We need a new radiotherapy machine: a 6 MV linear accelerator on a rotating gantry, with a portal imager, a patient couch and two free-standing steps. The buyers are regional hospital groups replacing worn-out machines. They run them themselves, repair them with their own technicians and pay for every lost treatment day. Plan for 150 a year, at a works cost below €500,000.

It goes into existing rooms. The wall lasers put the isocentre 1240 mm above the floor. The partition to the machine room stands 1240 mm behind it, with an opening 3840 wide and 2480 high that you have to close. Under the isocentre is a couch pit, 1420 mm square and 230 deep. The floor takes 10 t in all. There is 24 kW at 400 V three-phase, and chilled water. The planning software assumes a source 1000 mm from the isocentre and fields up to 400 x 400 mm, shaped in 10 mm strips. A full gantry turn may take 70 seconds. Keep 350 mm clear between isocentre and head, carry accessories up to 15 kg, and image at least 220 x 220 mm of the field.

The couch carries 200 kg. Its top must come down to 750 mm and up to 1550, in a minute at most. We want to treat the first metre of a patient, from the crown down, without turning them round, and stay within the 5 mm of sag that IEC 60976 allows. IEC 60601-2-1 applies for safety. Our shop saws, mills, turns up to about a metre, cuts plate, welds, prints and does woodwork. Outside we have the usual foundries, forges, moulders, sheet metal firms, gear cutters, furnace works and board assemblers.

## Design

## What the room and the patient ask

The isocentre height is fixed, so the whole head must pass under the patient within 1240 mm of the axis. I take 7 t as turning, with its centre of mass nearer the front wheels. The couch's worst case is 200 kg with the top right out. The lift's worst case is its lowest height.

## Main choices

| Question | Taken | Rejected |
|---|---|---|
| Gantry bearing | Drum with two rims on four wheels | One large slewing ring: changing it means taking 7 t off |
| Microwave source | Magnetron, on four M10 bolts | Klystron: dearer, and needs a drive amplifier |
| Bend to the target | Slalom of 45°, 45° and 112.5° | Single bend; 270° loop |
| Couch lift | Two-stage scissors | One stage |
| Couch reach | 1000 mm slide, and a top with two settings | 1560 mm slide |

## A long guide through an open drum

The accelerating guide, with its couplers, is 2.5 m long. It climbs at 22.5° through the drum into the arm. Between the couplers it consists of 69 turned copper cups: 62 of 35 mm, and seven shorter ones where the electrons are still slow.

The rims are 1895 mm across, far beyond our lathe. I have flat bar rolled and butt-welded, set each rim true on shims, hold it by 16 M12 bolts, and grind both in one setting on the finished drum. No weld then pulls them out of round.

With all 7 t on the front pair, a wheel at 32° carries 68.7 / (2 x cos 32°) = 40.5 kN. On 66 mm of tread that gives about 455 MPa of contact pressure. An S355 rim starts to yield below its surface near 560.

The arm hangs on eight M20 bolts. For 2 t, a metre ahead of the joint, the worst bolt takes about 17 kN.

## Getting the beam down without touching the floor

A single 112.5° bend at R60 would shift the spot by (83 + 28) x 5% = 5.5 mm for 5% of momentum. A 270° loop corrects that, but its top lies 120 mm above the incoming beam, so at least 130 above the target. The slalom peaks 103 above it. The arm's crown already sweeps a radius of 1219 and clears the floor disc by 17 mm, so 27 mm more would strike it.

Slanted shoe edges make the slalom nearly free of dispersion. One field of 0.36 T serves all three bends; across the 30 mm gap it needs 4300 ampere-turns from each coil. The coils give 90 x 60 = 5400.

## Shaping a 400 mm field

Two banks of 40 tungsten leaves each cover 10 mm at the isocentre. Backup jaws and lower jaws close what the leaves leave open. In lead, leaves and jaws would grow from 176 to 288 mm of depth in all (18 / 11 by density), and the 350 mm under the head would go. A jaw is guided by one long bush; the far one floats sideways, so that the distance between the rods cannot bind it.

## Couch

At a top height of 1550 the scissors' end pivots stand 1127 mm apart. A single stage would need links of at least that, 1211 over their eyes, longer than the 1176 cap above. Two stages with 940 mm links fit a 1160 column.

At the lowest height the links lie at 6.9°, so the screw pulls 2 x cot 6.94° = 16.4 times the load: 148 kN for 9 kN. Each 25 mm link then sees 3.1 kN m and 74 kN at its middle, about 130 MPa of 345. That is for a centred load. With the top turned across the scissors and right out, a patient of 200 kg lies some 1.5 m to the side, and the links stand only 0.35 m apart. One side then carries about 9 / 2 + 1.96 x 1.5 / 0.35 = 12.9 kN, 2.9 times its share: some 370 MPa, which is beyond yield, and the slide's own overhang adds to it. Before release the links must be strengthened, and this case worked out in full.

A slide with 1560 mm of travel would stick out some 465 mm behind the drawn-back top. Instead the top moves 560 mm on four trucks, by hand, before the patient lies down. The slide's steel deck is bonded to its bars. A strip of 69 x 10 raises each 20 x 60 bar from 0.36 to 0.90 million mm⁴.

## Drives

| Axis | Needs | Has |
|---|---|---|
| Gantry | trimmed balance, friction | 2.4 x 150 x 0.45 x 18.2 = 2950 N m, enough for 7 t 42 mm off balance, before friction |
| Collimator | 65 N m, all leaves and jaws to one side | 146 N m |
| Leaf | 6.6 N of weight | 12 N |
| Lower jaw | 408 N of weight, about 570 with friction (estimate) | 650 N |
| Turntable | about 360 N m, starting and ring friction (estimate) | 660 N m |
| Lift screw | about 135 kN with 200 kg and friction (estimate) | 150 kN |
| Couch slides, imager reach | rail and wiper friction | 500 N; clutch slips at 650 |

Column turn and imager offset are moved by hand and braked. A caliper on the rear rim holds 2 x 0.35 x 8 kN x 0.925 m = 5200 N m if the belt goes.

## Pieces, materials and processes

At 150 a year, plate and welding beat castings, and forming tools beat injection moulds.

| Pieces | Material | Process and what it asks |
|---|---|---|
| Base, drum, arm | S235, S355 | plate cut and welded; holes drilled in jigs |
| Wheels | C45 | turned; tread hardened; tread and seats ground in one holding |
| Guide cells | copper | turned, brazed in sections; blind holes for tuning |
| Poles, shoes | mild steel | turned; cut from bright plate |
| Leaf guides | brass | milled, a groove for each leaf |
| Leaves, jaws, shields | tungsten alloy, lead | bought finished |
| Large covers | ABS, 4 to 5 mm | formed over tools; draft of 1.2° or more |
| Scissor links | S355, 25 mm | cut; bored in line after welding |
| Couch top | phenolic laminate on plywood and foam | routed, bonded |
| Fascia | MDF on steel channel | routed; sawn |
| Handset, pods | PETG | printed |

Laminate instead of carbon fibre serves the price. Bearings, motors, rails, screws, vacuum parts, detector and supplies are bought.

## Cables and hoses

The gantry turns ±182.5°, so one hanging loop twists half a turn each way and no slip ring wears. Power, signals, cold and warm water share it. A flat-cable cassette serves the collimator. Couch leads rise through the turntable's centre and follow the scissors. Touch guards and stop buttons have separate chains.

## Assembly and service

Level and grout the base, set the finished drum on its wheels, slide the imager's beam in from behind, then bolt on counterweights and arm. The guide is tuned and baked on the bench and slides in from behind. Head, detector and covers follow; the couch is built up from the pit.

For the buyer's technicians, the gantry belt is an open length closed by pins, so it is renewed with the drum in place. The collimator motor lifts out from above, once the magnets are out. Magnets, target and filter carousel come out as one, and dowels find their place again. The bellows drops on hook-and-loop tape to bare the lift. The treatment time that each repair costs has still to be measured.

## Check against the brief

| Target | Verdict |
|---|---|
| Room interfaces | met at isocentre, partition and pit, with only 17 mm over the floor disc; the floor also needs a recess under the gantry's base and a cable duct to the pit and on beneath its floor, to which the hospitals haven't agreed yet |
| 6 MV, head leakage, IEC 60601-2-1 | to be tested; first the leakage beside the jaws needs a full sum: 20° off the axis a ray crosses 59 mm of the primary cone's tungsten, which passes 1.6 % at the leaves' 0.7 % through 71 mm, against 0.2 % allowed. Unless what lies below stops the rest, the cone must grow or a shield be added |
| Source 1000 mm, field 400 x 400, 10 mm strips | met along both axes; the 28° primary cone rounds the largest field's corners at a radius of 249 mm; ask the buyer whether the planning software allows for it |
| Turn in 70 s | met, 60 s at 6°/s |
| 350 mm under the head | met, 402 to the guard's screw heads |
| 15 kg accessories | met, 147 N on six M6 screws, and behind them four M5; with the beam level and the load out at the isocentre, 147 x 0.48 / (2 x 0.11) = 320 N on an M5 that bears some 8 kN |
| Image 220 x 220 | met, 410 / 1.6 = 256 |
| Top 750 to 1550 | met, 650 to 1750 |
| Lift in a minute | met, 267 mm of seat travel at 5 mm/s = 53 s |
| 200 kg | not yet met; the lift has about a tenth in hand, but the links must first be strengthened for the one-sided load |
| First metre from the crown | reach met, 1146 with the crown 50 from the end, but in two settings, and the patient gets off the top between them; from below, a field that ends at 1000 clears the slide's steel, which begins 1076 - 50 = 1026 from the crown. With only 26 mm in hand, it must still be checked that headrests let the crown lie that near the end. A field of 400 mm centred beyond about 830 from the crown runs past the metre and into the steel |
| Sag of 5 mm | to be tested; estimated between 3 and 5 |
| Steps | to be tested |
| 24 kW | to be tested; 12 + 7 + 0.75 + 0.5 = 20.2 with beam on leaves 3.8 for the supplies' losses and the drives |
| Chilled water | not shown; the exchanger is rated at 16 kW, but heat load, flow and inlet temperature are yet to be settled |
| 10 t | to be weighed; estimate 7.9, perhaps 9 with all tungsten, lead and counterweight |
| €500,000 | not costed; magnetron, laminate top, hand-set reach and welded plate serve it |

Still open: the laminate top's head end may droop about 9 mm under 200 kg (estimate). Its sag under the loads of IEC 60976 must be calculated, and skins or frame stiffened if it exceeds 5.

A trade-off I accept:
- Forward, the slide's steel begins 1076 mm from the head end. Beams from below stop there, and lower treatments go feet first.

One I don't accept: no sensor reads the top's setting, so staff must record it. With the top left back by mistake, the slide's steel begins 516 mm from the head end, not 1076, and can lie in a beam from below. Before release the setting must be sensed, and the beam blocked unless it is the plan's. A switch under each of the lock's two slots could feel the pin; what has to be worked out is a lead that follows the slide through its metre of travel, clear of screw, trucks and covers. The model still lacks the sensor, its lead and this interlock.

design.py (build123d, millimetres) builds the pieces and their assembly, and ends with product, the parts list, where each made piece names the folder of its shop programs. Its other words: bodies: what moves as one, the first standing still; joins: how the copies of a body hold; joints: a tree, each at 0 in the pose drawn; stops: copies that meet at the end of a range; loops: pins that close a linkage; couples: gears, screws, belts and cables; followers: pushed along until they touch; cables: drawn only; order: each copy with the way it comes from, and how far; show: about six seconds of the product at work; stands: false if it is held, hung or bolted down; mounted: what a wall, door or bench holds; slings: cloth or cord fast to two bodies; carries: the load of its use; yearly: how many are made in a year; spec: the ratings, loads, sizes and flows of such a product; drives: what moves each axis; tools: tool points with their payload; tolerances: datums, sizes and fits that matter, by piece. Part 1 of 8:

FILE: design.py
"""Drum-gantry radiotherapy linear accelerator with its fascia, imager, patient couch and steps.

Frames: ROOM is the floor under the isocentre (x along the fascia, y toward it, z up), ISO is the isocentre, the datum of all
that turns with the gantry, and COLUMN is the floor under the couch column. The couch's turntable stands in a pit; the assembly's
z = 0 is the floor of that pit, and SITE lifts the room's floor to its height above it.

Each piece is entered once by made() or bought(), with its body and the places of its copies. Each set of screws names the pieces
that it passes and the one that it taps, and screw_holes() cuts these holes. All screws in metal but the earth screws are set with thread-locking compound.
"""

import functools
import math
from collections import namedtuple

from build123d import *


def sin(angle):
    return math.sin(math.radians(angle))


def cos(angle):
    return math.cos(math.radians(angle))


def tan(angle):
    return math.tan(math.radians(angle))


# ---------------------------------------------------------------- main sizes
ISO_Z, WALL_Y, SOURCE_AXIS = 1240, 1240, 1000  # isocentre: above the floor, before the fascia, under the target
COLUMN_Y = -1200
PIT_DEPTH = 230
SITE = Pos(0, 0, PIT_DEPTH)
ROOM, ISO, COLUMN = Location(), Pos(0, 0, ISO_Z), Pos(0, COLUMN_Y, 0)
UP, DOWN, RIGHT, LEFT, BACK, FRONT = (0, 0, 1), (0, 0, -1), (1, 0, 0), (-1, 0, 0), (0, 1, 0), (0, -1, 0)
HALF_TURN = Rot(0, 0, 180)

STEEL, S355, C45, STAINLESS, SHAFTING = "mild steel S235", "structural steel S355", "steel C45", "stainless steel 304", "hardened shaft steel"
ALLOY, ALLOY_SHEET, COPPER, BRASS, ABS = "aluminium 6061-T6", "aluminium 5052-H32", "copper", "brass C360", "ABS"
WHITE, IVORY, COLLAR_GREY, FRAME_GREY = "#eceff3 plastic", "#dcdcd6 plastic", "#9aa5ab plastic", "#7d858c paint"
WHITE_PAINT, WALL_PAINT, BLACK, DARK, BLUE = "#eceff3 paint", "#dfe0df paint", "#17181c plastic", "#33363b paint", "#2f5f9e paint"

# Metric screws by thread: pitch, clearance hole, tap drill, cap head diameter
METRIC = {3: (0.5, 3.4, 2.5, 5.5), 4: (0.7, 4.5, 3.3, 7), 5: (0.8, 5.5, 4.2, 8.5), 6: (1, 6.6, 5, 10), 8: (1.25, 9, 6.8, 13),
          10: (1.5, 11, 8.5, 16), 12: (1.75, 13.5, 10.2, 18), 16: (2, 17.5, 14, 24), 20: (2.5, 22, 17.5, 30)}
FINE_PITCH, PIN = 1.5, (6, 16)  # studs of cam followers; dowel pins
PIN_SLOT = (8, 10)  # length and depth of the slot for the second pin of a pair
Follower = namedtuple("Follower", "d wide shoulder stud long thread")
KR_35, KR_52 = Follower(35, 18, 27.6, 16, 32.5, 17), Follower(52, 24, 31.5, 20, 40.5, 21)  # ISO 7063 cam followers
Conflat = namedtuple("Conflat", "d thick pcd gasket clear tube bore stand")
CF_34, CF_70 = Conflat(34, 8, 27, 21.3, 16.2, 19, 16, 20), Conflat(70, 12.7, 58.7, 48.2, 36.8, 38, 35, 25)  # ISO 3669 flanges DN 16 and DN 40, on half nipples
TAPPING = {3.5: (4, 2.6), 4.8: (5.5, 3.8)}  # clearance and pilot hole

# ---------------------------------------------------------------- bought guides and drives
Rail = namedtuple("Rail", "size wide high total car_wide car_long holes screw foot kg_m car_grams")
RAIL_15, RAIL_30 = Rail(15, 15, 15, 24, 34, 58, 26, 4, 10, 1.45, 180), Rail(30, 28, 26, 45, 60, 90, 40, 8, 14, 4.5, 850)  # ISO 12090 profile rails
SCREW_D, SCREW_LEAD, SCREW_HIGH, SCREW_PLATE, NUT_BLOCK, JOURNAL = 16, 10, 22, 10, 24, 10  # the three 16 x 10 ball screws
NUT_D, NUT_L, NUT_FLANGE, NUT_FLATS, NUT_PCD, NUT_WIPER = 28, 49, (48, 10), 40, 38, 6  # DIN 69051-5 flanged nut, form B, with six holes of 5.5
BLOCK_SCREW_X, BLOCK_SCREW_Z = 22, (6, 18)
SCREW_ROOM = 2 * SCREW_PLATE + NUT_BLOCK + NUT_FLANGE[1] + NUT_WIPER  # a screw's length over its plates, less its travel
PRESS, BOND = 0.02, 0.03  # interference of press fits; play of seats that take retaining compound
GUARD_SHEET = 1.5  # bent guards: thickness and inside radius

# ---------------------------------------------------------------- fascia and steps
PANEL, SEAM, DOOR_W = 1240, 4, 680  # a quarter panel's pitch, the gap between panels, a door's pitch
FASCIA_H, DOOR_X = 2 * ISO_Z - 2, PANEL + DOOR_W / 2
STUD = (100, 50, 5)  # the frame's channel
CLEAT, CLEAT_X, CLEAT_SCREW_Z = (40, 110), (300, 780), 185
PANEL_SCREW_LINE, PANEL_SCREW_RUN, DOOR_SCREW_X, DOOR_SCREW_Z = 1212, (150, 620, 1090), 312, (300, 1240, 2180)
MONITOR_Z, MONITOR, SCREEN, VESA = 1432, (490, 400, 104), (362, 305), 100
MONITOR_SEAM = (193, 1.5, 1)  # x, width and depth of the joints between bezel and side caps
HANDSET_Z, HANDSET_L, INTERCOM_AT, INTERCOM = 808, 260, (158, 930), (140, 146, 32)
RISE, RUN, STEP_W, STEP_PLACES = 155, 294, 800, [Pos(388, -1378, 0), Pos(-325, -1355, 0) * HALF_TURN]
DOWEL, DOWEL_X, PULL_AT = (8, 30), (60, 252), (335, 175)

# ---------------------------------------------------------------- base and drum
DRUM_R, RIM, RIM_BAR, RIM_Y, BELT_RING, BELT_Y = 900, (44.6, 74), (45, 75), (1409, 2211), (8, 60), 2015  # radial and axial sizes of the rolled rings; the rims as ground and as rolled
SHIM, SHIM_T, CHAIR, CHAIRS = (50, 30, 13.5), 3, (45, 50, 40), 16  # a shim's side, its length behind the bolt and its slot; a chair's radial, round and axial size
BAND_JOINT, BAND_SCREW_ANGLES = 0.3, range(3, 180, 29)  # the gap between the halves of the belt's band, and the screws of each
RIM_R, RIM_PROUD = DRUM_R + SHIM_T + RIM[0], 0.5  # the ground faces stand proud of the drum's end plates
BAND_TEETH, BELT_PITCH, PITCH_LINE = 728, 8, 0.686  # HTD 8M
BASE_X, BASE_T, BASE_BEAM, LEVEL_AT, BRAKE_SEAT_T = 1000, 30, (200, 120, 10), (680, 262), 20
GROUT, LEVEL_PAD, LEVEL_SCREW_L = 30, (80, 12, 2), 80  # the bed under the base; a pad's diameter, thickness and dimple
WHEEL_D, WHEEL_W, WHEEL_ANGLE, AXLE_D, WHEEL_BEARING, CHEEK_T, CHEEK_GAP = 240, 70, 32, 50, (90, 23), 25, 90
SEAT_CORNER, AXLE_PLAY, WHEEL_PLAY = 0.8, 0.2, 0.3  # the cheeks are welded on singly, in a jig; end play on each side of wheel and front rim
PULLEY_AT, PULLEY_D, BELT = (880, 270), 100, (50, 5)
FOOT_X, FOOT_Y, FOOT_T, FOOT_BOLTS, BELT_TAKE_UP = (720, 1020), (1895, 2050), 12, ((760, 980), (1920, 2025)), 15
DRUM_PLATE_T, WEB_X, SHELF_Z, SHELF_HOLE = 25, (330, 355), (330, 350), (420, 2165)
WEIGHT_R, WEIGHT_TOP, WEIGHT_END, WEIGHT_T, WEIGHTS = 895, -410, 700, 60, 8
WEIGHT_STUDS, WEIGHT_BAR, WEIGHT_BAR_D = [(300, -720), (600, -480)], (300, -520), 75
RF_SHELF_Z, RF_SHELF_END, LUG_Y, MAST_Y = (-90, -70), 3090, 3060, 3660

# ---------------------------------------------------------------- arm and beam line (heights from the isocentre)
ARM_X, ARM_NOSE, ARM_TOP, ARM_FLANGE_T, ARM_FLANGE_Z, HEAD_PLATE_Z, HEAD_PLATE_END = (200, 240), -215, 1150, 40, (450, 860), (850, 880), 400
ARM_BOLT_X, ARM_BOLT_Z, ARM_LEAD = 288, (490, 590, 690, 790), (145, 60)
GUIDE_END, GUIDE_D, CAVITY_D, IRIS_D, DISC_T, CELL_L, CELLS, SECTION_CELLS, SPIGOT = (400, 1058), 100, 81.87, 22, 6, 35, 62, 18, (92, 2)  # three cells a wave
BUNCHER = {"Long buncher": (28, 4, 82.3), "Short buncher": (21, 3, 83.03)}  # length, count and bore of the cells in which the wave runs at 0.8 and 0.6 of the speed of light
TUNER = (6, 7, 2)  # a cell's tuning holes: diameter, distance from its open end, and the wall that is dimpled
COUPLER, STUB_SEAT, SADDLE_PLATE_T, ARM_SADDLES, DRUM_SADDLES = (130, 76), 4, 20, (300, 760), (1330, 1830)
FEED_PORT, PUMP_PORT, COUPLING_SLOT, MATCHING_STEP, SEAL_T = 21, 44, (36, 30), 18, 1  # along a coupler from its face; width and depth of the slot, depth of the step before it
GUIDE_COLLAR, COLLAR_PCD, COLLAR_HOLES, STEADY, STEADY_PCD = (126, 20), 113, (45, 73, 107, 135), (176, 12), 150
FOCUS, STEERING, GUN_COIL, BEND_COIL = (220, 200, 190), (172, 80, 148), (130, 40, 104), (104, 85)  # coils: diameter, length, bolt circle
BUNCHER_COIL_AT, COIL_POST_AT, COIL_POST_D = 2190, (98, 125), 30
PIPE_D, PIPE_RUN, TARGET_PIPE, GUIDE_ROOM = 8, (122, 2395), (170, -12, 6), 128  # cooling pipes; the bore that the guide passes with its collars, pipes and elbows
TAIL_Z, TAIL_L, TAIL_D, BARB_D, SHANK_D, HOSE_D, FERRULE = 9, 27, 6.4, 7.2, 7.4, 10, (11.2, 12)  # an elbow's hose tail
STEM_COVER, STEM_X, STEM_DECK, STEM_LEAD_D, STEM_WALL_GAP = (140, 115, 28), 130, 70, 40, 1  # width, height and flange of the cover over the magnetron's cathode stem
WR284, FEED_WALL, BRAZE_LAND, CPR284, WINDOW_L, FEED_L, ISOLATOR_L = (72.1, 34), 2, 9, (114.3, 76.2, 10), 74, 246, 175  # standard waveguide WR284 and its flange CPR284
TUBE_D, TUBE_START, FIRST_RUN, LAST_RUN, BEND_R, SLALOM, LAST_BEND = 20, 68, 110, 30, 60, 45, 112.5
SHOE_EDGES = {"Short shoe": (5, 32), "Reverse shoe": (35, -14), "Long shoe": (1, 15)}  # how far the entry and exit edge are turned from the radius; positive shortens the outer side
YOKE_X, YOKE_Y, POLE_D, POLE_GAP, SHOE_T, SHOE_W, BRIDGE_Z, PRIMARY, CONE, TOP_SHIELD_T = (120, 170), (-110, 370), 70, 30, 15, 50, (910, 930), (110, 910, 990), 28, 35
HOOD_D, HOOD_TOP, HOOD_WALL, YOKE_TOE, YOKE_BOLT_Y, YOKE_PIN_Y, SHIELD_PAD_END = 150, 1024, (85, (-85, -33), 1140), (-170, 20), (-130, 300), -157, 190
CAROUSEL_Y, CAROUSEL_D, CAROUSEL_Z, PORTS, FILTER_D, CHAMBER = -85, 236, (882, 894), 5, 58, (116, 12)
FILTER = [(25, 4), (22.3, 6.2), (15.9, 11.7), (10, 17.5), (4.7, 23.2), (2.3, 25.3), (1, 26)]  # radius and thickness of the flattening filter
PLUNGER, PLUNGER_NOSE, PLUNGER_GAP, INDEX_R, INDEX_D = (12, 28), (6, 3.5), 1.5, 45, 4  # thread and length; diameter and stroke; above the carousel; the circle and size of its seats
HEAD_RING, HEAD_GEAR, HEAD_PINION, HEAD_PCD, CASSETTE = (280, 350, 45), (3, 140), 20, (308, 390), (220, 248, 278)
HEAD_MOTOR_PLATE, HEAD_MOTOR_PCD, PINION_WAY, PINION_W = (104, 10), 88, 72, 30
HEAD_MOTOR_CUP = (69, 60, 24, 6)  # the plate's cup: outside, inside, the hole in its floor, and the floor's thickness
CHAMBER_LEAD, HEAD_LEAD, HEAD_LEAD_D, TURNING_LEAD, CAMERA_LEAD, CODING_LEAD = (62, 55), (-70, 94), 24, (-45, 124), (-66, 114), (-23, 130)

# ---------------------------------------------------------------- collimator (heights from the isocentre)
HEAD_TOP_R, HEAD_TOP_T, DECK_R, DECK_Z, PILLAR_AT, PILLAR_D = 270, 15, 280, (610, 625), (150, 170), 40
LEAVES, LEAF_SHADOW, LEAF_FOCUS, LEAF, LEAF_TIP_R, LEAF_ROWS = 40, 10, 330, (169, 71), 150, (-22.5, 7.5, -7.5, 22.5)  # a leaf's width at the isocentre, its distance from the target
LEAF_GAP, LEAF_STEP, BEAD, BEAD_GROOVE, BEAD_Z, GUIDE_CLEAR = 0.1, 0.25, (1.42, 0.9), 1.5, 37, 0.5  # the bead's diameter and neck
LEAF_SET, LEAF_RANGE, BANK_X, BANK_Y, BANK_Z, CHEEK_W, LEAF_SLOT = 45, (-42, 69), (82, 238), 92, (-45, -28, 42, 52), 15, 124  # tip from the beam axis
Jaw = namedtuple("Jaw", "name turn z long set span rod_z screw_z block_z grams")
JAWS = [Jaw("Backup", 0, (575, 605), 130, 55, (-51, 84), 590, 590, 570, 17100), Jaw("Lower", 90, (494, 569), 120, 64, (0, 97), 516, 550, 491, 41600)]
JAW_HALF, JAW_ROD, JAW_ROD_Y, JAW_SCREW_Y, JAW_BLOCK, ROD_SEAT, JAW_SEAT_ZONE = 135, 16, 118, 88, (221, 233), 9, 0.03
JAW_BUSH, BUSH_FLOAT, POCKET_PLAY = (20, 100), 1, (0.04, 0.6)  # diameter and length; what a jaw's far bush floats each way, and its play in height and length
FACE_PLATE_R, FACE_PLATE_T, WEDGE, WEDGE_Z, WEDGE_TRAVEL, WEDGE_EAR = 255, 10, (84, (-26, 32), (2, 43), 18), 818, 66, (63, 73)  # the wedge: width, its ends, its thickness there, and its back above its ear
MIRROR_Z, MIRROR_Y, MIRROR_POST_Y = 774, (-40, 57), 90  # where the mirror crosses the beam's axis, and its two edges

# ---------------------------------------------------------------- imager (heights from the isocentre)
IMAGER_TRAVEL, IMAGER_OFFSET, DETECTOR_Z = 700, 115, -600
IMAGER_SHELF_Z, IMAGER_SHELF_END = -674, 2162
BEAM, BEAM_Y, BEAM_RAIL_X, BEAM_RAIL_Y, BEAM_CAR_Y = (160, 80, 8), (470, 2440), 62, (1395, 2435), (1445, 1685)
SADDLE_T, OFFSET_RAIL_Y, TRAY_T, BEAM_LEAD = 25, (600, 920), 12, (1060, 20)
CASE, CASE_Y, CASE_Z, CASE_SCREW_Y, CASE_RECESS = (674, 760, 94), 760, -672, (526, 826), (120, 64, 8)
IMAGER_ARM_PLAN, IMAGER_ARM_END = ((175, 438), (282, 1000)), 1215
RIB_PLATE, RIB_PLATE_Z, RIB_GROOVES = (290, 80, 3), -735, (-22, 0, 22)

# ---------------------------------------------------------------- gantry covers (heights from the isocentre)
COVER_T, SHELL_T, EDGE_R = 5, 4, 22
DRAFT, ARM_DRAFT = 1.5, 1.2  # on the upright walls of formed covers
NOSE_Y, NOSE_CORNER, ARM_END = -330, (328, -239), (470, 1194)  # the arm in plan: tip, and half width and y at both ends
ARM_UNDER, ARM_SEAM, ARM_SHOULDER, ARM_CROWN, TRIM_SEAM = 838, 985, 1155, 1200, 700
UNDER_KNEE, SEAM_KNEE, SHOULDER_KNEE, CROWN_KNEE = 371, 510, 570, 540
CLIMB, UNDER_SLOPE, SEAM_GAP = 22.5, 24, 3
LID_INSET, CROWN_FLAT, CROWN_R, SHOULDER_R, UNDER_FLAT, UNDER_R = 45, 160, 520, 1000, 205, 1000
SHOULDER_FLAT, LID_COVE, HEAD_OPENING = 110, 10, 586
PORT_D, PORT_RUN = 240, 475  # distance indicator plate, and how far down the underside it lies
COLLAR_Z, COLLAR_R, COLLAR_NOSE, COLLAR_CORNER, COLLAR_SEAM = 685, 322, -320, (312, -234), -130
HEAD_R, SKIRT_Z, SCALE_Z, BOWL_Z, BOWL_FOOT_R, FACE_Z = 310, 592, (565, 588), 477, 278, 450
FACE_RING, FIELD_OPENING = (450, 330), 300
GUARD_D, GUARD_W, GUARD_Z, GUARD_T, GUARD_POST_R = 680, 16, 405, 8, 243
DISC_R, DISC_Y, BOARD_T = 975, WALL_Y - 2, 18
ANGLE_RING, ANGLE_RING_T, DISH_T, DISH_DEPTH, TICKS = (780, 680), 5, 2, 24, 72
LAMP_R, LAMP_H, TICK = sum(ANGLE_RING) / 4, 36, (16, 2, 0.6)
SKIRT_T, INDEX_NOTCH, SCALE_BAND, SCALE_TICK = 3, (6, 14), (HEAD_R - 0.4, 1.5), (11, 21)
ARM_WINDOW, BEAM_WINDOW = (250, (480, 900)), (105, (-812, -680))
HOUSING_X, HOUSING_Y, HOUSING_TOP, HOUSING_R, NOTCH_X, NOTCH_Z = 435, 995, -715, 1135, 295, -830
HOUSING_POSTS = [(385, -780), (60, -874)]
HOUSING_SLOT, PLUG_D, DISC_PLUG, CAP_PLUG_Z = (6, (-1007, -959)), 14, (497, 818), 875
PAD_X, PAD_Z, PAD_T = 380, (-712, -540), 8
DISC_POSTS = [(415 * cos(a), 415 * sin(a)) for a in (-45, 0, 45)] + [(400, 700), (250, -620)]
UNDERSIDE = ISO * Pos(0, UNDER_KNEE, ARM_UNDER) * Rot(-UNDER_SLOPE, 0, 0)  # y runs down the outer face, z points into the arm
LID_SLOPE = ISO * Pos(0, CROWN_KNEE, ARM_CROWN) * Rot(-CLIMB, 0, 0)

# ---------------------------------------------------------------- supplies, amplifiers, boards and water
SERVICE_X, SERVICE_Y, SERVICE_T, SUPPLY_PANEL, SUPPLY_AT, MAST = (-1000, -80, 760), (3250, 3340, 3860), 10, (760, 1000, 8), (-540, 3700), (80, 5)
CABINET, CABINET_Y, CABINET_DOOR = (800, 600, 1100), 3555, (740, 1020)
CABINET_SLOTS = [((-900, -180), (3280, 3370)), ((-330, -180), (3730, 3800))]  # in the plate under it, over the floor duct
CABINET_GLANDS = [(-630, 3770, 23), (-315, 3780, 13), (-840, 3640, 11), (-430, 3780, 6)]  # in its roof: the loop's power and signals, the pump, the tank's switch
PCB_T, SPACER, MOTOR_BOARD, STOP_BOARD, BOARD_MARGIN = 1.6, 8, (100, 80), (80, 60), 5
CHANNEL_X, CHANNEL_Y, BUS_X, BUS_Y = (-27, -9, 9, 27), 33, (-28, -2, 20), -32  # sockets of the motor board
STOP_SOCKET_X, STOP_SOCKET_Y, COLUMN_SOCKET = (-20, 0, 20), 21, (28, -11)  # sockets of the stop board
DUCT_Z, DUCT_Y = -280, 3330  # the floor duct from the supply panel to the pit
LOOP, LOOP_PITCH, LOOP_SAG = (22, 12, 20, 20), 18, 430  # the twisting loop: power, signals, cold and warm water

# ---------------------------------------------------------------- turntable
PIT_Z, PIT_PLATE, PIT_T, PIT_LEG, LEG, FLOOR_TOP, FLOOR_T = -PIT_DEPTH, 1200, 20, 560, (50, 4), 4, 12  # pit
FLOOR_DISC, FLOOR_SQUARE, FLOOR_GROOVE = 1390, 1490, 1290
TABLE_RING, TABLE_GEAR, TABLE_PINION, TABLE_PCD = (600, 710, 65), (6, 140), 18, (645, 775)  # bore, raceway, height; module, teeth
HUB_R, HUB_T, CRANK_X, CRANK_Z, CRANK_END = 410, 30, (230, 270), (15, 100), -1745
# ---------------------------------------------------------------- couch (y from the column's axis)
PLINTH_Z, BELLOWS, BELLOWS_CORNER, FOLD_DEPTH, FOLDS = (100, 140), (300, 580), 46, 50, [40] * 4 + [48] * 4 + [54] * 6
STIFFENED_FOLDS, BELLOWS_BEAD = (1, 2, 8), 3  # the crests that hold a stiffening frame, counted from below
TOP_Z, LIFT_RANGE, LATERAL, LONG_TRAVEL, COLUMN_TURN = 1088, (650, 1750), 250, 1000, 178
LINK_L, LINK_W, LINK_T, LINK_EYE, LINK_HUB, INNER_X, OUTER_X = 940, 56, 25, 84, 104, 150, 178  # two-stage scissors
TIE_AT, INNER_TIE, TIE_D, PIVOT_Y, PIVOT_Z, PIVOT_D, BUSH_D = 235, (100, 60, 6), 28, 474, (105, 770), 45, 50
SEAT_RAIL_X, SEAT_RAIL_Y, SEAT_T, SEAT_WING, SEAT_SOCKET = 85, (-512, -138), 80, 70, 50
THRUST_Y, THRUST_T, THRUST_L, THRUST_RIB_X, LIFT_SCREW, LIFT_LEAD, LIFT_NUT, LIFT_STOP = 42, 30, 50, (60, 80), 30, 5, (64, 96, 14), (100, 400, 35)
SEAT_STOP, TRACK_SPARE = (70, 35), 6  # x and diameter of the lift's top stops; what the rollers' slots have to spare at each end
LIFT_END, LIFT_SHOULDER = 35, (38, 4, 24)  # the lift screw's thread in its thrust collar; the diameter and length of its shoulder, and where that has tapered into the screw
LIFT_RIB_X, LIFT_RIB = 232.5, (15, 980, 70)
CAP_LEAD, LATERAL_LEAD, LEAD_SLOTS = (0, 80, 70), (-25, 140, 80), (149, 131)  # cable holes: x, y, diameter
CAP_LID, LID_Z, LID_POSTS, SAFETY_EDGE = (298, 581), (926, 927.5), ((275,), (230, 530)), 8
LIFT_TABLE_Z, CAP_Z, LATERAL_Z, COLUMN_RING, COLUMN_PCD, STOP_PIN, STOP_PIN_R = (816, 836), (860, 880), (931, 943), (260, 340, 420), (292, 385), 8, 235
CAP, CAP_SHOULDER, CAP_COVER_Z, CAP_SEAM_X, SIDE_COVER_X, SIDE_COVER_TOP = (322, 588), (303, 872), (840, 929), 205, (300, 290), 1030
LATERAL_RAIL_Y, LATERAL_RAIL_L, LONG_MOTOR_Y = 430, 590, 510
SLIDE_BAR_X, SLIDE_Z, SLIDE_Y, SLIDE_RAIL_Z, LONG_CAR_Y, DECK = (152, 172), (966, 1026), (-1100, 320), 994, (-40, 270), (200, 10)
SCREW_GUARD, SCREW_GUARD_END, RISER, RISER_SLOT = (73, 48, 20), 60, (10, 25), 11.5  # width, height and flange of the long screw's guard
TOP_X, TOP_Y, TOP_SKIN, TOP_RAIL, TOP_RAIL_PITCH = 260, (-1180, 836), 3, (18, 35), 275
TOP_SCREW_SUNK, TOP_SLEEVE = 20, (20, 32, 3)  # the sleeve's body, flange and flange thickness
TOP_SHIFT, SHIFT_SPARE, TOP_GAP = 560, 2, 2  # between the top's two settings on the slide; from each setting to its stop; over the deck
SHIFT_RAIL_Y, SHIFT_RAIL_L, SHIFT_RAIL_Z, SHIFT_RAIL_PITCH = -370, 1360, 1007, 60
TRUCK, TRUCK_Y, TRUCK_ROOM = (20, 50, 50), (-970, -310), 3  # thickness, length and height; places; room on each side in the deck
LOCK_Y, LOCK_WELL, LOCK_SLOT = -1040, (70, 28), (16, 10.3)  # the diameter and depth of the well in the top; the slots in the deck
LOCK_BODY, LOCK_FLANGE, LOCK_SCREW_X, LOCK_PIN, LOCK_STROKE, LOCK_KNOB = 18, (60, 6), 24, (10, 8), 10, 25  # the pin's diameter, and its depth in the deck
POD, POD_AT, POD_ANGLE = (176, 80), (332, 704), 40


# ---------------------------------------------------------------- parts list
PIECES, PLACES, COPIES, STOCK, BODY_OF, SCREWS, PINS = ({} for _ in range(7))
# The commonest screws are one piece each, in whichever sets they sit.
CAP_SCREWS = ("M4x10", "M4x12", "M4x16", "M4x25", "M4x30", "M5x10", "M5x16", "M5x20", "M5x30", "M5x55", "M6x16", "M6x20", "M6x25", "M6x30", "M8x16", "M8x25", "M8x30", "M10x25", "M10x35", "M12x30", "M12x40", "M12x70", "M16x25")
FLUSH, FLUSH_HEAD = "ISO10642", 2.24  # countersunk screws, for the couch's wide steel plates; a head's width in diameters
COMMON = {"ISO7380 M6x16": "Cover screw", f"{FLUSH} M5x30": "Countersunk screw M5x30", "ISO7380 M4x10": "Button screw M4x10", "ISO7380 M6x20": "Lid screw", "ISO7380 M6x25": "Collar screw",
          "TAPPING 3.5x19": "Latch screw", "TAPPING 4.8x19": "Panel screw", "TAPPING 4.8x38": "Tapping screw 4.8x38", **{f"ISO4762 {size}": f"Cap screw {size}" for size in CAP_SCREWS}}
JOINS, JOINTS, DRIVES, COUPLES, LOOPS, STOPS, ORDER, CABLES, MOUNTED = ([] for _ in range(9))
Screws = namedtuple("Screws", "kind d length grip through into sunk")


def enter(name, body, places, facts, piece=None):
    """Lists a piece, or a set of copies of a piece that other sets share."""
    piece, PLACES[name] = piece or name, places if isinstance(places, list) else [places]
    PIECES[piece], before = facts, STOCK.get(piece, [])
    COPIES[name], STOCK[piece] = [f"{piece}-{len(before) + k + 1}" for k in range(len(PLACES[name]))], before + PLACES[name]
    BODY_OF.update(zip(every(name), body if isinstance(body, list) else [body] * len(PLACES[name])))


def made(name, material, finish, body, places, **facts):
    enter(name, body, places, {"folder": name.lower().replace(" ", "_"), "material": material, "finish": finish, **facts})


def bought(name, what, finish, grams, body, places, **facts):
    enter(name, body, places, {"bought": what, **({"finish": finish, "grams": grams} if finish else {}), **facts})


def screws(name, size, body, frames, way, points, grip, through, into, sunk=0):
    """Screws with their heads toward way, bearing at points of each frame. They clamp grip mm of through on to into; sunk is the depth of a counterbore."""
    kind, sizes = size.split()
    d, length = (float(v) for v in sizes.lstrip("M").split("x"))
    frames = frames if isinstance(frames, list) else [frames]
    bodies = [b for b in body for _ in points] if isinstance(body, list) else body
    enter(name, bodies, [frame * facing(point, way) for frame in frames for point in points], {"bought": size}, COMMON.get(size))
    SCREWS[name] = Screws(kind, d, length, grip, through.split(", "), into.split(", "), sunk)


def pins(name, body, frames, way, points, tight, free, slotted=False):
    """Dowel pins whose middles lie at points of each frame. They are pressed into tight, and point along way into free. If slotted, they stand in pairs along y, and the second enters a slot."""
    enter(name, body, [frame * facing(point, way) * Pos(0, 0, -PIN[1] / 2) for frame in frames for point in points], {"bought": f"ISO2338 {PIN[0]}x{PIN[1]}"}, "Dowel pin")
    PINS[name] = tight, free, slotted


def every(*names):
    """The copies of these pieces; a name with a number is that one copy."""
    return [c for n in names for c in COPIES.get(n, [n])]


def copies_of(name, piece):
    return [SITE * place * piece for place in STOCK[name]]


def on_site(point):
    return tidy(spot(SITE, *point))


def join(how, *pairs):
    """Joins the copies of each pair: one to all, or each to its equal share of the other's."""
    for a, b in pairs:
        few, many = sorted((every(a), every(b)), key=len)
        JOINS.extend([few[k * len(few) // len(many)], c, how] for k, c in enumerate(many))


def joint(name, kind, on, moves, point, axis, span=None, **more):
    JOINTS.append({"name": name, "type": kind, "on": on, "moves": moves, "at": on_site(point), "axis": tidy(axis), **({"range": list(span)} if span else {}), **more})


def drive(name, fixed, moving, rated, peak, speed, brake=False):
    DRIVES.append({"joint": name, "by": [fixed, moving], "rated": rated, "peak": peak, "speed": speed, "brake": brake})


def put(*names, way=UP, travel=300, **more):
    return [{"put": every(*names), **(more or {"from": tidy(way), "travel": travel})}]


def put_each(*names, way=UP, travel=300):
    """One step for each copy (with its fellow of each further name), along way in the copy's own frame."""
    return [{"put": list(group), "from": tidy(turned(place, way)), "travel": travel} for place, *group in zip(PLACES[names[0]], *map(every, names))]


def fasten(*names, only=None, singly=False, room=2):
    """Steps that drive these screws, those of one direction together unless they must come in singly."""
    steps = []
    for name in names:
        ways, s = {}, SCREWS[name]
        for copy, place in list(zip(every(name), PLACES[name]))[only or slice(None)]:
            ways.setdefault((tuple(tidy(turned(place, UP))), singly and copy), []).append(copy)
        steps += [{"put": group, "from": list(way), "travel": s.length + s.sunk + room} for (way, _), group in ways.items()]
    return steps


def fasten_round(name, only, onward):
    """Screws that have no straight way in; onward gives the further moves for the place of each."""
    steps = fasten(name, only=only, singly=True)
    for step, place in zip(steps, PLACES[name][only]):
        step["path"] = [tidy(Vector(step.pop("from")) * step.pop("travel")), *map(tidy, onward(place.position))]
    return steps


def fasten_feed(name):
    """The screws under the feed guide come in from behind, between it and the shelf."""
    steps = fasten(name, singly=True)
    for step, place in zip(steps, PLACES[name]):
        if (FEED.inverse() * place).position.X > WR284[0] / 2:
            step["path"] = [tidy(Vector(step.pop("from")) * step.pop("travel")), [0, 0, -60], [0, 600, 0]]
    return steps


def group(name, steps, way=UP, travel=300, **more):
    return [{"group": name, "steps": steps}, {"put": ["@" + name], **(more or {"from": tidy(way), "travel": travel})}]


# ---------------------------------------------------------------- places
def tidy(vector):
    return [round(v, 4) + 0.0 for v in Vector(vector)]


def spot(frame, *point):
    return (frame * Pos(*point)).position


def turned(frame, way):
    return spot(frame, *way) - frame.position


def facing(point, way, x=None):
    """A place at point with its z axis along way."""
    return Plane(origin=point, x_dir=x or (BACK if abs(Vector(way).X) > 0.9 else RIGHT), z_dir=way).location


def both(*sizes):
    return [s * v for v in sizes for s in (1, -1)]


def ring_of(count, radius, z=0, first=0):
    return [(radius * cos(first + 360 * k / count), radius * sin(first + 360 * k / count), z) for k in range(count)]


def grid(xs, ys, zs):
    xs, ys, zs = (v if isinstance(v, (list, tuple)) else [v] for v in (xs, ys, zs))
    return [(x, y, z) for x in xs for y in ys for z in zs]


def level(z):
    return Plane.XY.offset(z)


def side(x):
    """Sketch plane in y and z; it extrudes toward +x."""
    return Plane.YZ.offset(x)


def face_on(y):
    """Sketch plane in x and z; it extrudes toward the room."""
    return Plane.XZ.offset(-y)


# ---------------------------------------------------------------- features, for use inside BuildPart or BuildSketch
def block(xs, ys, zs, mode=Mode.ADD):
    """A box between two values on each axis; one value is a half width."""
    spans = [sorted(v) if isinstance(v, (list, tuple)) else (-v, v) for v in (xs, ys, zs)]
    with Locations(tuple(a for a, _ in spans)):
        Box(*(b - a for a, b in spans), align=Align.MIN, mode=mode)


def boss(d, length, *points, way=UP, mode=Mode.ADD):
    with Locations(*[facing(point, way) for point in points or [(0, 0, 0)]]):
        Cylinder(d / 2, length, align=(Align.CENTER, Align.CENTER, Align.MIN), mode=mode)


def bore(d, length, *points, way=UP):
    boss(d, length, *points, way=way, mode=Mode.SUBTRACT)


def patch(us, vs, radius=0, mode=Mode.ADD):
    """A rectangle between two values on each axis of the sketch; one value is a half width."""
    (u0, u1), (v0, v1) = (sorted(v) if isinstance(v, (list, tuple)) else (-v, v) for v in (us, vs))
    with Locations(((u0 + u1) / 2, (v0 + v1) / 2)):
        if radius:
            RectangleRounded(u1 - u0, v1 - v0, radius, mode=mode)
        else:
            Rectangle(u1 - u0, v1 - v0, mode=mode)


def window(us, vs, radius=0):
    patch(us, vs, radius, Mode.SUBTRACT)


def eye(d, *points):
    with Locations(*points or [(0, 0)]):
        Circle(d / 2, mode=Mode.SUBTRACT)


def outline(*points, mode=Mode.ADD):
    area = sum(a[0] * b[1] - a[1] * b[0] for a, b in zip(points, points[1:] + points[:1]))
    Polygon(*(points if area > 0 else points[::-1]), align=None, mode=mode)


def box_tube(wide, high, wall):
    patch(wide / 2, high / 2, 1.5 * wall)
    window(wide / 2 - wall, high / 2 - wall, wall / 2)


def lathe(*points):
    """Revolves an outline of (radius, z) about the z axis."""
    with BuildSketch(Plane.XZ) as half:
        outline(*points)
    revolve(half.sketch, Axis.Z)


def corners(sketch, *points):
    """The corners of a sketch that lie nearest to these points."""
    return [min(sketch.vertices(), key=lambda v: math.dist((v.X, v.Y), p)) for p in points]


def screw_holes(name, part, through=()):
    """Cuts the holes of all screws and dowel pins that name this piece; those of the sets in through are tapped right through."""
    box, cuts = part.part.bounding_box(), {}
    for key, s in SCREWS.items():
        if name not in s.through + s.into:
            continue
        if s.kind == "TAPPING":
            passing, holding = [(TAPPING[s.d][0], 0, s.grip)] + [(2 * s.d + 1.4, -s.sunk, 0)] * bool(s.sunk), [(TAPPING[s.d][1], s.grip, s.length + 1)]
        else:
            pitch, clearance, core, head = METRIC[s.d]
            passing = [(clearance, 0, s.grip)] + [(head + 2, -s.sunk, 0)] * bool(s.sunk)
            mouth = s.grip - 0.1 * (name not in s.through)
            holding = [(s.d, mouth, s.length + 3 * s.d)] if key in through else [(s.d, mouth, s.length + 2 * pitch), (core, s.grip, s.length + 4 * pitch)]
        for frame in PLACES[name]:
            for place in (frame.inverse() * p for p in PLACES[key]):
                for d, start, end in passing * (name in s.through) + holding * (name in s.into):
                    a, b = spot(place, 0, 0, -start), spot(place, 0, 0, -end)
                    if all(min(u, v) < hi and max(u, v) > lo for u, v, lo, hi in zip(a, b, box.min, box.max)):
                        cuts.setdefault(d, {})[tuple(round(v, 2) for v in (*a, *b))] = Solid.make_cylinder(d / 2, end - start, Plane(origin=a, z_dir=b - a))
                        if s.kind == FLUSH and name == s.through[0]:
                            seat = FLUSH_HEAD * s.d / 2
                            cuts.setdefault(2 * seat, {})[tuple(tidy(a))] = Solid.make_cone(seat, s.d / 2, seat - s.d / 2, Plane(origin=a, z_dir=b - a))
    for key, (*pair, slotted) in PINS.items():
        for way, d in [(way, d) for piece, way, d in zip(pair, (-1, 1), (PIN[0] - PRESS, PIN[0] + PRESS)) if piece == name]:
            for k, place in enumerate(frame.inverse() * p * Pos(0, 0, PIN[1] / 2) for frame in PLACES[name] for p in PLACES[key]):
                if not all(lo - 0.1 < v < hi + 0.1 for v, lo, hi in zip(place.position, box.min, box.max)):
                    continue
                if slotted and way > 0 and k % 2:
                    with BuildSketch(Plane(place)) as slot:
                        SlotOverall(PIN_SLOT[0], d, rotation=90)
                    extrude(slot.sketch, PIN_SLOT[1], mode=Mode.SUBTRACT)
                else:
                    cuts.setdefault(d, {})[tuple(tidy(place.position))] = Solid.make_cylinder(d / 2, PIN[1] + 4, Plane(origin=place.position, z_dir=turned(place, UP) * way))
    for d in sorted(cuts, reverse=True):
        add(list(cuts[d].values()), mode=Mode.SUBTRACT)


def unit_threads(name):
    """The tapped holes of a bought unit, in its own frame."""
    holes = {}
    for key, s in SCREWS.items():
        for place in PLACES[key] if name in s.into and s.kind != "TAPPING" else []:
            local = min((frame.inverse() * place for frame in PLACES[name]), key=lambda p: p.position.length)
            ends = [tidy(spot(local, 0, 0, -z)) for z in (s.grip, s.length + 2 * METRIC[s.d][0])]
            holes[str(ends)] = {"male": False, "d": s.d, "pitch": METRIC[s.d][0], "from": ends[0], "to": ends[1]}
    return list(holes.values())


@functools.cache
def make_screw(size):
    """Cap (ISO 4762), button (ISO 7380) or tapping screw, with its origin under the head; or a countersunk one (ISO 10642), with its origin on top."""
    kind, sizes = size.split()
    d, length = (float(v) for v in sizes.lstrip("M").split("x"))
    r, lead = d / 2, min(0.12 * d, 0.6)
    with BuildPart() as part:
        if kind == "ISO4762":
            head, high = METRIC[d][3] / 2, d
            lathe((0, -length), (r - lead, -length), (r, lead - length), (r, 0), (head, 0), (head, 0.9 * d), (0.9 * head, d), (0, d))
        elif kind == FLUSH:
            head, high = FLUSH_HEAD * r, 0
            lathe((0, -length), (r - lead, -length), (r, lead - length), (r, r - head), (head, 0), (0, 0))
        elif kind == "ISO7380":
            head, high = (0.95 if d < 6 else 0.875) * d, 0.55 * d
            lathe((0, -length), (r - lead, -length), (r, lead - length), (r, 0), (head, 0), (head, 0.15 * high), (0.8 * head, 0.6 * high), (0.4 * head, high), (0, high))
        else:
            head, high = 0.94 * d, 0.8 * d
            lathe((0, -length), (0.1 * d, -length), (r, 0.8 * d - length), (r, 0), (head, 0), (head, 0.55 * high), (0.66 * head, high), (0, high))
        with BuildSketch(level(high)):
            RegularPolygon(0.4 * d if kind == "ISO4762" else 0.26 * d, 6, major_radius=False)
        extrude(amount=-0.55 * (high or 0.7 * d), mode=Mode.SUBTRACT)
    return part.part


def hex_screw(d, length):
    """ISO 4017, threaded up to its head."""
    with BuildPart() as part:
        with BuildSketch():
            RegularPolygon(0.75 * d, 6, major_radius=False)
        extrude(amount=0.625 * d)
        lathe((0, -length), (d / 2 - 0.6, -length), (d / 2, 0.6 - length), (d / 2, 0), (0, 0))
    return part.part


def make_dowel_pin():
    with BuildPart() as part:
        boss(*PIN)
        chamfer(part.edges().filter_by(GeomType.CIRCLE), 0.6)
    return part.part


# ---------------------------------------------------------------- bought guides, rings and motors
def length_for(least):
    return next(n for n in (8, 10, 12, 16, 20, 25, 30, 35, 40, 45, 50, 55, 60, 65, 70, 80) if n >= least)


def guide(name, size, length, bodies, places, cars, fixings, base, top, top_t, what="profile rail guide", sunk=0, kind="ISO4762"):
    """Rails along x of each place, screwed to base at fixings; carriages at cars, screwed to top. Of a rail's holes, those left empty are not drawn"""
    what, m = f"{what} size {size.size} x {length}", size.screw
    bought(f"{name} rail", what, "steel", round(size.kg_m * length), bodies[0], places)
    bought(f"{name} carriage", what, "steel", size.car_grams, bodies[1], [p * Pos(x, 0, 0) for p in places for x in cars])
    screws(f"{name} rail screw", f"ISO4762 M{m}x{25 if m == 8 else 16}", bodies[0], places, UP, grid(fixings, 0, size.foot), size.foot, f"{name} rail", base, size.high - size.foot)
    screws(f"{name} carriage screw", f"{kind} M{m}x{length_for(top_t - sunk + m)}", bodies[1], PLACES[f"{name} carriage"], UP, grid(both(size.holes / 2), both(size.holes / 2), size.total + top_t - sunk),
           top_t - sunk, top, f"{name} carriage", sunk)


def put_guide(name, way=UP, travel=100):
    rails, cars = every(f"{name} rail"), every(f"{name} carriage")
    n = len(cars) // len(rails)
    return [step for k, (r, place) in enumerate(zip(rails, PLACES[f"{name} rail"])) for step in put(r, *cars[n * k:n * k + n], way=turned(place, way), travel=travel)]


def rail_section(size, play):
    w, h, v = size.wide / 2 + play, size.high + play, size.wide / 8
    right = [(w, 0), (w, 0.45 * size.high), (w - v, 0.6 * size.high), (w, 0.75 * size.high), (w, h)]
    return right + [(-y, z) for y, z in right[::-1]]


def rail(name, size, length):
    with BuildPart() as part:
        with BuildSketch(Plane.YZ):
            outline(*rail_section(size, 0))
        extrude(amount=length / 2, both=True)
        screw_holes(name, part)
    return part.part


def carriage(name, size):
    with BuildPart() as part:
        with BuildSketch(Plane.YZ):
            patch(size.car_wide / 2, (0.2 * size.high, size.total))
            outline(*rail_section(size, 0.04), mode=Mode.SUBTRACT)
        extrude(amount=size.car_long / 2, both=True)
        screw_holes(name, part)
    return part.part

def gear_outline(module, teeth, backlash, first=0):
    """Involute teeth, 20 degrees; a tooth stands at the angle first."""
    r = module * teeth / 2
    base, root, tip = r * cos(20), r - 1.25 * module, r + module
    involute = lambda radius: math.degrees(math.tan(a := math.acos(base / radius)) - a)
    half = lambda radius: 90 / teeth - math.degrees(backlash / 2 / r) + involute(r) - involute(max(radius, base))
    low, edges, fillet_angle = max(base, root), [], math.degrees(0.4 * module / root) * (base > root)
    for a in (first + 360 * k / teeth for k in range(teeth)):
        on = lambda radius, s, a=a: (radius * cos(a + s * half(radius)), radius * sin(a + s * half(radius)))
        for s in (-1, 1):
            edges.append(Edge.make_three_point_arc(on(low, s), on(0.6 * low + 0.4 * tip, s), on(tip, s)))
            if base > root:  # the fillet that the hob leaves
                edges.append(Edge.make_line(on(root + 0.55 * module, s), on(low, s)))
                edges.append(Edge.make_three_point_arc(on(root + 0.55 * module, s), on(root + 0.15 * module, s, a + s * fillet_angle / 3), on(root, s, a + s * fillet_angle)))
        edges += [Edge.make_three_point_arc(on(tip, -1), on(tip, 0), on(tip, 1)),
                  Edge.make_three_point_arc(on(root, 1, a + fillet_angle), on(root, 0, a + 180 / teeth), on(root, -1, a + 360 / teeth - fillet_angle))]
    return Face(Wire(edges))


def raceway(split, high, play):
    r = split / 2 + play
    return [(r, 0), (r, 0.3 * high), (r + 0.2 * high, 0.5 * high), (r, 0.7 * high), (r, high)]


def inner_ring(name, bore_d, split, high):
    """The fixed ring of a sealed slewing bearing; it stands on z = 0."""
    with BuildPart() as part:
        lathe((bore_d / 2, 0), *raceway(split, high, 0)[:-1], (split / 2, high - 4), (bore_d / 2, high - 4))
        screw_holes(name, part)
    return part.part


def outer_ring(name, rim, split, high):
    """The turning ring; rim is its outline."""
    with BuildPart() as part:
        extrude(Pos(0, 0, 4) * rim, amount=high - 4, dir=UP)
        with BuildSketch(Plane.XZ):
            outline((0, 0), *raceway(split, high, 0.04), (0, high))
        revolve(axis=Axis.Z, mode=Mode.SUBTRACT)
        screw_holes(name, part)
    return part.part


def inline_motor(name, shaft, *drums):
    """A gearmotor behind its face at z = 0: drums are the diameter and length of gearbox, motor, brake and sensor."""
    with BuildPart() as part:
        z = 0
        for d, length in drums:
            boss(d, length, (0, 0, z), way=DOWN)
            z -= length
        bore(shaft + 0.06, 1.5 * shaft, way=DOWN)
        screw_holes(name, part)
    return part.part


def worm_motor(name, box, deep, shaft, *drums):
    """A right-angle gearmotor behind its face at z = 0; motor, brake and sensor lie along x."""
    with BuildPart() as part:
        block(box / 2, box / 2, (-deep, 0))
        fillet(part.edges().filter_by(Axis.Z), box / 20)
        x = box / 2
        for d, length in drums:
            boss(d, length, (x, 0, -deep / 2), way=RIGHT)
            x += length
        bore(shaft + 0.06, 1.5 * shaft, way=DOWN)
        screw_holes(name, part)
    return part.part


def keyed_shaft(d, length, key_from):
    """A gearmotor's output shaft with its ISO 773 key."""
    with BuildPart() as part:
        boss(d, length + 1.5 * d, (0, 0, -1.5 * d))
        chamfer(part.edges().sort_by(Axis.Z)[-1], 0.5)
        block((0, key_size(d)[1] - 0.2), key_size(d)[0] / 2 - 0.02, (key_from, length - 1))
    return part.part


def key_size(d):
    """Width of the keyway for a shaft, and its depth from the axis."""
    wide, deep = {12: (4, 1.8), 25: (8, 3.3), 30: (8, 3.3)}[d]
    return wide, d / 2 + deep


def pinion(module, teeth, wide, shaft, first):
    with BuildPart() as part:
        extrude(gear_outline(module, teeth, 0.05 * module, first), amount=wide, dir=UP)
        bore(shaft + BOND, wide)
        block((0, key_size(shaft)[1]), key_size(shaft)[0] / 2, (0, wide), Mode.SUBTRACT)
    return part.part


def hex_nut(d, flats, high, insert=0):
    """A hexagon nut; insert is the height of a lock nut's collar."""
    with BuildPart() as part:
        with BuildSketch():
            RegularPolygon(flats / 2, 6, major_radius=False)
        extrude(amount=high)
        if insert:
            lathe((0, high), (0.47 * flats, high), (0.4 * flats, high + insert), (0, high + insert))
        bore(d, high + insert)
    return part.part


def plain_ring(outside, inside, high):
    with BuildPart() as part:
        boss(outside, high)
        bore(inside, high)
    return part.part


def grommet(d, long):
    """A flanged rubber sleeve that lines a hole of d; its flange lies on z = 0."""
    with BuildPart() as part:
        lathe((d / 2 - 2, -long), (d / 2 - BOND, -long), (d / 2 - BOND, 0), (d / 2 + 3, 0), (d / 2 + 3, 2), (d / 2 - 2, 2))
    return part.part


def blanking_plug(long):
    """It closes an access hole; its head lies on z = 0."""
    r = (PLUG_D + PRESS) / 2
    with BuildPart() as part:
        lathe((0, -long), (r - 0.5, -long), (r, 0.5 - long), (r, 0), (r + 2, 0), (r + 1, 1.5), (0, 1.5))
    return part.part


def follower(size):
    """A cam follower with its shoulder on z = 0. Next to it the stud is a plain h7 shank; only the far end has thread."""
    r, shank, plain, hub = size.stud / 2, size.stud / 2 - 0.005, size.thread - size.long, size.shoulder / 2
    with BuildPart() as part:
        lathe((0, -size.long), (r - 0.8, -size.long), (r, 1 - size.long), (r, plain), (shank, plain), (shank, 0), (hub, 0), (hub, 0.8), (size.d / 2, 0.8),
              (size.d / 2, size.wide + 0.8), (hub, size.wide + 0.8), (hub, size.wide + 1.6), (0, size.wide + 1.6))
    return part.part


def follower_thread(size):
    return [{"male": True, "d": size.stud, "pitch": FINE_PITCH, "from": [0, 0, size.thread - size.long], "to": [0, 0, -size.long]}]


def follower_seat(size, *points, way):
    """The seat of an ISO 7063 stud: reamed H7 for the shank, and tapped beyond it."""
    bore(size.stud, size.long + 4, *points, way=way)
    bore(size.stud - FINE_PITCH, size.long + 9, *points, way=way)


# ---------------------------------------------------------------- ball screw drives of imager, lateral and long slide
# In each frame z runs along the screw from the motor's face, and y from the fixed plate toward the moving one.
Slide = namedtuple("Slide", "name frame travel nut_at fixed moving base base_t top grip sunk motor_turn")
SLIDES = [
    Slide("Imager", ISO * facing((0, IMAGER_SHELF_END, IMAGER_SHELF_Z - SCREW_HIGH), FRONT, LEFT), IMAGER_TRAVEL, 0, "gantry", "imager arm", "Imager shelf", 20, "Imager beam", BEAM[2], BEAM[1] - BEAM[2], -90),
    Slide("Lateral", COLUMN * facing((-LATERAL - 9, 0, CAP_Z[1] + SCREW_HIGH), RIGHT, BACK), 2 * LATERAL, LATERAL, "column", "lateral slide", "Cap plate", 20, "Lateral plate", 18, 0, 0),
    Slide("Long", COLUMN * facing((0, LONG_MOTOR_Y, LATERAL_Z[1] + SCREW_HIGH), FRONT, RIGHT), LONG_TRAVEL, LONG_TRAVEL, "lateral slide", "long slide", "Lateral plate", 12, "Slide deck, Nut riser", 48, 0, 180)]
FIXED, MOVING, TURNING = [s.fixed for s in SLIDES], [s.moving for s in SLIDES], [f"{s.name.lower()} screw" for s in SLIDES]
NEAR_ENDS, FAR_ENDS = [s.frame for s in SLIDES], [s.frame * Pos(0, 0, s.travel + SCREW_ROOM - SCREW_PLATE) for s in SLIDES]
NUTS = [s.frame * Pos(0, 0, SCREW_PLATE + s.nut_at) for s in SLIDES]
SLIDE_MOTOR, BALL_SCREW = "DC servo worm gearmotor 48 V 100 W, 12:1, with brake, encoder and clutch, and behind the clutch a geared potentiometer and two cam limit switches", "ball screw 16 x 10 with DIN 69051-5 flanged nut"
bought("Slide motor", SLIDE_MOTOR, DARK, 1300, FIXED, [s.frame * Rot(0, 0, s.motor_turn) for s in SLIDES])
bought("Slide motor sleeve", SLIDE_MOTOR, "steel", 40, TURNING, NEAR_ENDS)
bought("Ball nut", BALL_SCREW, "steel", 220, MOVING, NUTS)
made("Motor plate", ALLOY, "aluminium", FIXED, NEAR_ENDS)
made("End plate", ALLOY, "aluminium", FIXED, FAR_ENDS)
made("Nut block", ALLOY, "aluminium", MOVING, NUTS)
bought("End bearing outer", "BEARING 6800", None, 0, FIXED, FAR_ENDS)
bought("End bearing inner", "BEARING 6800", None, 0, TURNING, FAR_ENDS)
screws("Slide motor screw", "ISO4762 M4x12", FIXED, NEAR_ENDS, UP, grid(both(15), both(15), 5), 5, "Motor plate", "Slide motor", 5)
NUT_HOLES = [p for k, p in enumerate(ring_of(8, NUT_PCD / 2, NUT_BLOCK + NUT_FLANGE[1])) if k % 4 != 2]
screws("Ball nut screw", "ISO4762 M5x20", MOVING, NUTS, UP, NUT_HOLES, NUT_FLANGE[1], "Ball nut", "Nut block")
for k, s in enumerate(SLIDES):
    bought(f"{s.name} ball screw", BALL_SCREW, "steel", round(1.5 * (s.travel + SCREW_ROOM)), TURNING[k], s.frame)
    screws(f"{s.name} foot screw", f"{FLUSH if k else 'ISO4762'} M5x30", s.fixed, [s.frame, FAR_ENDS[k]], FRONT, grid(both(25), -SCREW_HIGH - s.base_t, SCREW_PLATE / 2), s.base_t, s.base, "Motor plate, End plate")
    across, along = (BLOCK_SCREW_X, BLOCK_SCREW_Z) if s.name == "Long" else (both(BLOCK_SCREW_X), BLOCK_SCREW_Z[1])  # the long slide's riser stands to one side of its screw
    screws(f"{s.name} block screw", f"{'ISO4762' if s.sunk else FLUSH} M5x{length_for(s.grip + 8)}", s.moving, NUTS[k], BACK, grid(across, RAIL_30.total - SCREW_HIGH + s.grip, along), s.grip, s.top, "Nut block", s.sunk)
    join("press", (f"{s.name} ball screw", f"Slide motor sleeve-{k + 1}"), (f"End bearing inner-{k + 1}", f"{s.name} ball screw"))
join("press", ("End bearing outer", "End plate"))


def make_slide_motor():
    return worm_motor("Slide motor", 42, 40, 20, (30, 18), (38, 72), (34, 36))


def journal_flat(mode):
    block((JOURNAL / 2 - 1, JOURNAL / 2 + 1), JOURNAL / 2, (-26, -2), mode)


def make_slide_motor_sleeve():
    """The gearmotor's hollow output, with a flat in its bore."""
    with BuildPart() as part:
        boss(20, 29, (0, 0, -1), way=DOWN)
        bore(JOURNAL, 26, way=DOWN)
        journal_flat(Mode.ADD)
    return part.part


def ball_screw(s):
    end, r, seat = s.travel + SCREW_ROOM - SCREW_PLATE, (JOURNAL + PRESS) / 2, JOURNAL / 2 + 0.005  # the bearing's seat is k5
    with BuildPart() as part:
        lathe((0, -25), (r, -25), (r, -1), (SCREW_D / 2, -1), (SCREW_D / 2, end - 1), (6.3, end - 1), (6.3, end), (seat, end), (seat, end + 6), (0, end + 6))
        journal_flat(Mode.SUBTRACT)
    return part.part


def make_imager_ball_screw():
    return ball_screw(SLIDES[0])


def make_lateral_ball_screw():
    return ball_screw(SLIDES[1])


def make_long_ball_screw():
    return ball_screw(SLIDES[2])


def make_ball_nut():
    """Its origin is that of its block, out of which its body stands toward the motor."""
    flange, thick = NUT_FLANGE
    with BuildPart() as part:
        boss(flange, thick, (0, 0, NUT_BLOCK))
        block(flange, NUT_FLATS / 2, (0, NUT_L), Mode.INTERSECT)
        boss(NUT_D - 0.02, NUT_L, (0, 0, NUT_BLOCK + thick + NUT_WIPER), way=DOWN)
        bore(SCREW_D + 0.06, 2 * NUT_L, (0, 0, -NUT_L))
        screw_holes("Ball nut", part)
    return part.part


def make_motor_plate():
    with BuildPart() as part:
        block(32, (-SCREW_HIGH, 21), (0, SCREW_PLATE))
        bore(NUT_D + 1, SCREW_PLATE)  # the nut's body runs into it
        screw_holes("Motor plate", part)
    return part.part


def make_end_plate():
    with BuildPart() as part:
        block(32, (-SCREW_HIGH, 14), (0, SCREW_PLATE))
        bore(19 - PRESS, 5)
        bore(16, SCREW_PLATE)
        screw_holes("End plate", part)
    return part.part


def make_nut_block():
    with BuildPart() as part:
        block(30, (-NUT_FLATS / 2, RAIL_30.total - SCREW_HIGH), (0, NUT_BLOCK))
        bore(NUT_D + PRESS, NUT_BLOCK)
        screw_holes("Nut block", part, ["Ball nut screw"])
    return part.part


def make_end_bearing_outer():
    return plain_ring(19, 13, 5)


def make_end_bearing_inner():
    return plain_ring(12.9, JOURNAL, 5)


def slide_drive_steps(k):
    """Nut block, motor and end bearing go on to the screw at the bench."""
    n, out, name = k + 1, turned(SLIDES[k].frame, UP), SLIDES[k].name
    steps = put(f"{name} ball screw", f"Ball nut-{n}") + put(f"Nut block-{n}", way=-out, travel=SLIDES[k].travel + 70) + fasten("Ball nut screw", only=slice(6 * k, 6 * n))
    motor = put(f"Slide motor-{n}", f"Slide motor sleeve-{n}") + put(f"Motor plate-{n}", way=out, travel=30) + fasten("Slide motor screw", only=slice(4 * k, 4 * n))
    end = put(f"End plate-{n}") + put(f"End bearing outer-{n}", f"End bearing inner-{n}", way=-out, travel=20)
    return steps + group(f"{name} motor unit", motor, -out, 50) + group(f"{name} end unit", end, out, 30)


def slide_drive(k, name, axis, span):
    """The slide, its turning screw and its drive: 0.32 N m x 12 x 0.6 on a 10 mm lead gives 1300 N, of which the clutch passes 650."""
    s, n, along = SLIDES[k], k + 1, turned(SLIDES[k].frame, UP)
    joint(name, "slide", s.fixed, s.moving, NUTS[k].position, axis, span)
    joint(TURNING[k], "hinge", s.fixed, TURNING[k], s.frame.position, along)
    COUPLES.append({"follows": TURNING[k], "drive": name, "ratio": -round(along.dot(Vector(axis))) * 360 / SCREW_LEAD, "between": [f"{s.name} ball screw-1", f"Ball nut-{n}"], "unit": True})
    drive(name, f"Slide motor-{n}", f"Slide motor sleeve-{n}", 500, 650, 40, True)
    for end, pair in zip(span[::round(along.dot(Vector(axis)))], ((f"Nut block-{n}", f"Motor plate-{n}"), (f"Ball nut-{n}", f"End plate-{n}"))):
        STOPS.append({"joint": name, "at": end, "between": list(pair)})


# ---------------------------------------------------------------- fascia
STUD_Y = WALL_Y + BOARD_T
DOORS = [Pos(x, WALL_Y, 0) for x in both(DOOR_X)]
made("Fascia rail", STEEL, FRAME_GREY, "ground", [facing((0, STUD_Y, z), BACK) for z in (STUD[0] / 2, 2 * ISO_Z - STUD[0] / 2)])
made("Fascia post", STEEL, FRAME_GREY, "ground", [facing((x, STUD_Y, ISO_Z), BACK, DOWN) for x in both(PANEL, DOOR_X + DOOR_SCREW_X - 28)])
RAIL_L, POST_L = 2 * (PANEL + DOOR_W - 4), 2 * (ISO_Z - STUD[0])


def channel(name, length, anchors=()):
    wide, deep, wall = STUD
    with BuildPart() as part:
        with BuildSketch(Plane.YZ):
            patch(wide / 2, (0, deep))
            window(wide / 2 - wall, (wall, deep))
        extrude(amount=length / 2, both=True)
        for x in anchors:
            bore(13, wide, (x, -wide / 2, deep / 2), way=BACK)
        screw_holes(name, part)
    return part.part


def make_fascia_rail():
    return channel("Fascia rail", RAIL_L, both(400, 1100, 1600))


def make_fascia_post():
    return channel("Fascia post", POST_L)


QUARTERS = [Pos(0, WALL_Y, ISO_Z) * Rot(0, a, 0) for a in (90, 180, 270, 0)]
made("Quarter panel", "MDF", WALL_PAINT, "ground", QUARTERS)
# The gantry's base lies against the bottom rail, so there the panels are screwed to cleats that stand higher than its beam.
made("Panel cleat", STEEL, FRAME_GREY, "ground", [Pos(x, STUD_Y, STUD[0]) for x in both(*CLEAT_X)])
PANEL_SCREWS = [spot(q, *p) for q in QUARTERS for p in grid(PANEL_SCREW_LINE, BOARD_T + STUD[2], PANEL_SCREW_RUN) + grid(PANEL_SCREW_RUN, BOARD_T + STUD[2], PANEL_SCREW_LINE)]
screws("Panel screw", "TAPPING 4.8x19", "ground", ROOM, BACK, [p for p in PANEL_SCREWS if p.Z > STUD[0] or abs(p.X) > BASE_X + 60] + grid(both(*CLEAT_X), STUD_Y + STUD[2], CLEAT_SCREW_Z),
       STUD[2], "Fascia rail, Fascia post, Panel cleat", "Quarter panel")


def make_panel_cleat():
    with BuildPart() as part:
        block(CLEAT[0] / 2, (0, STUD[2]), (0, CLEAT[1]))
        screw_holes("Panel cleat", part)
    return part.part


def make_quarter_panel():
    with BuildPart() as part:
        with BuildSketch(face_on(BOARD_T)):
            patch((SEAM / 2, PANEL - SEAM / 2), (SEAM / 2, PANEL - SEAM / 2))
            eye(2 * DISC_R + 12)
        extrude(amount=BOARD_T)
        screw_holes("Quarter panel", part)
    return part.part


made("Door right", "MDF", WALL_PAINT, "ground", DOORS[0])
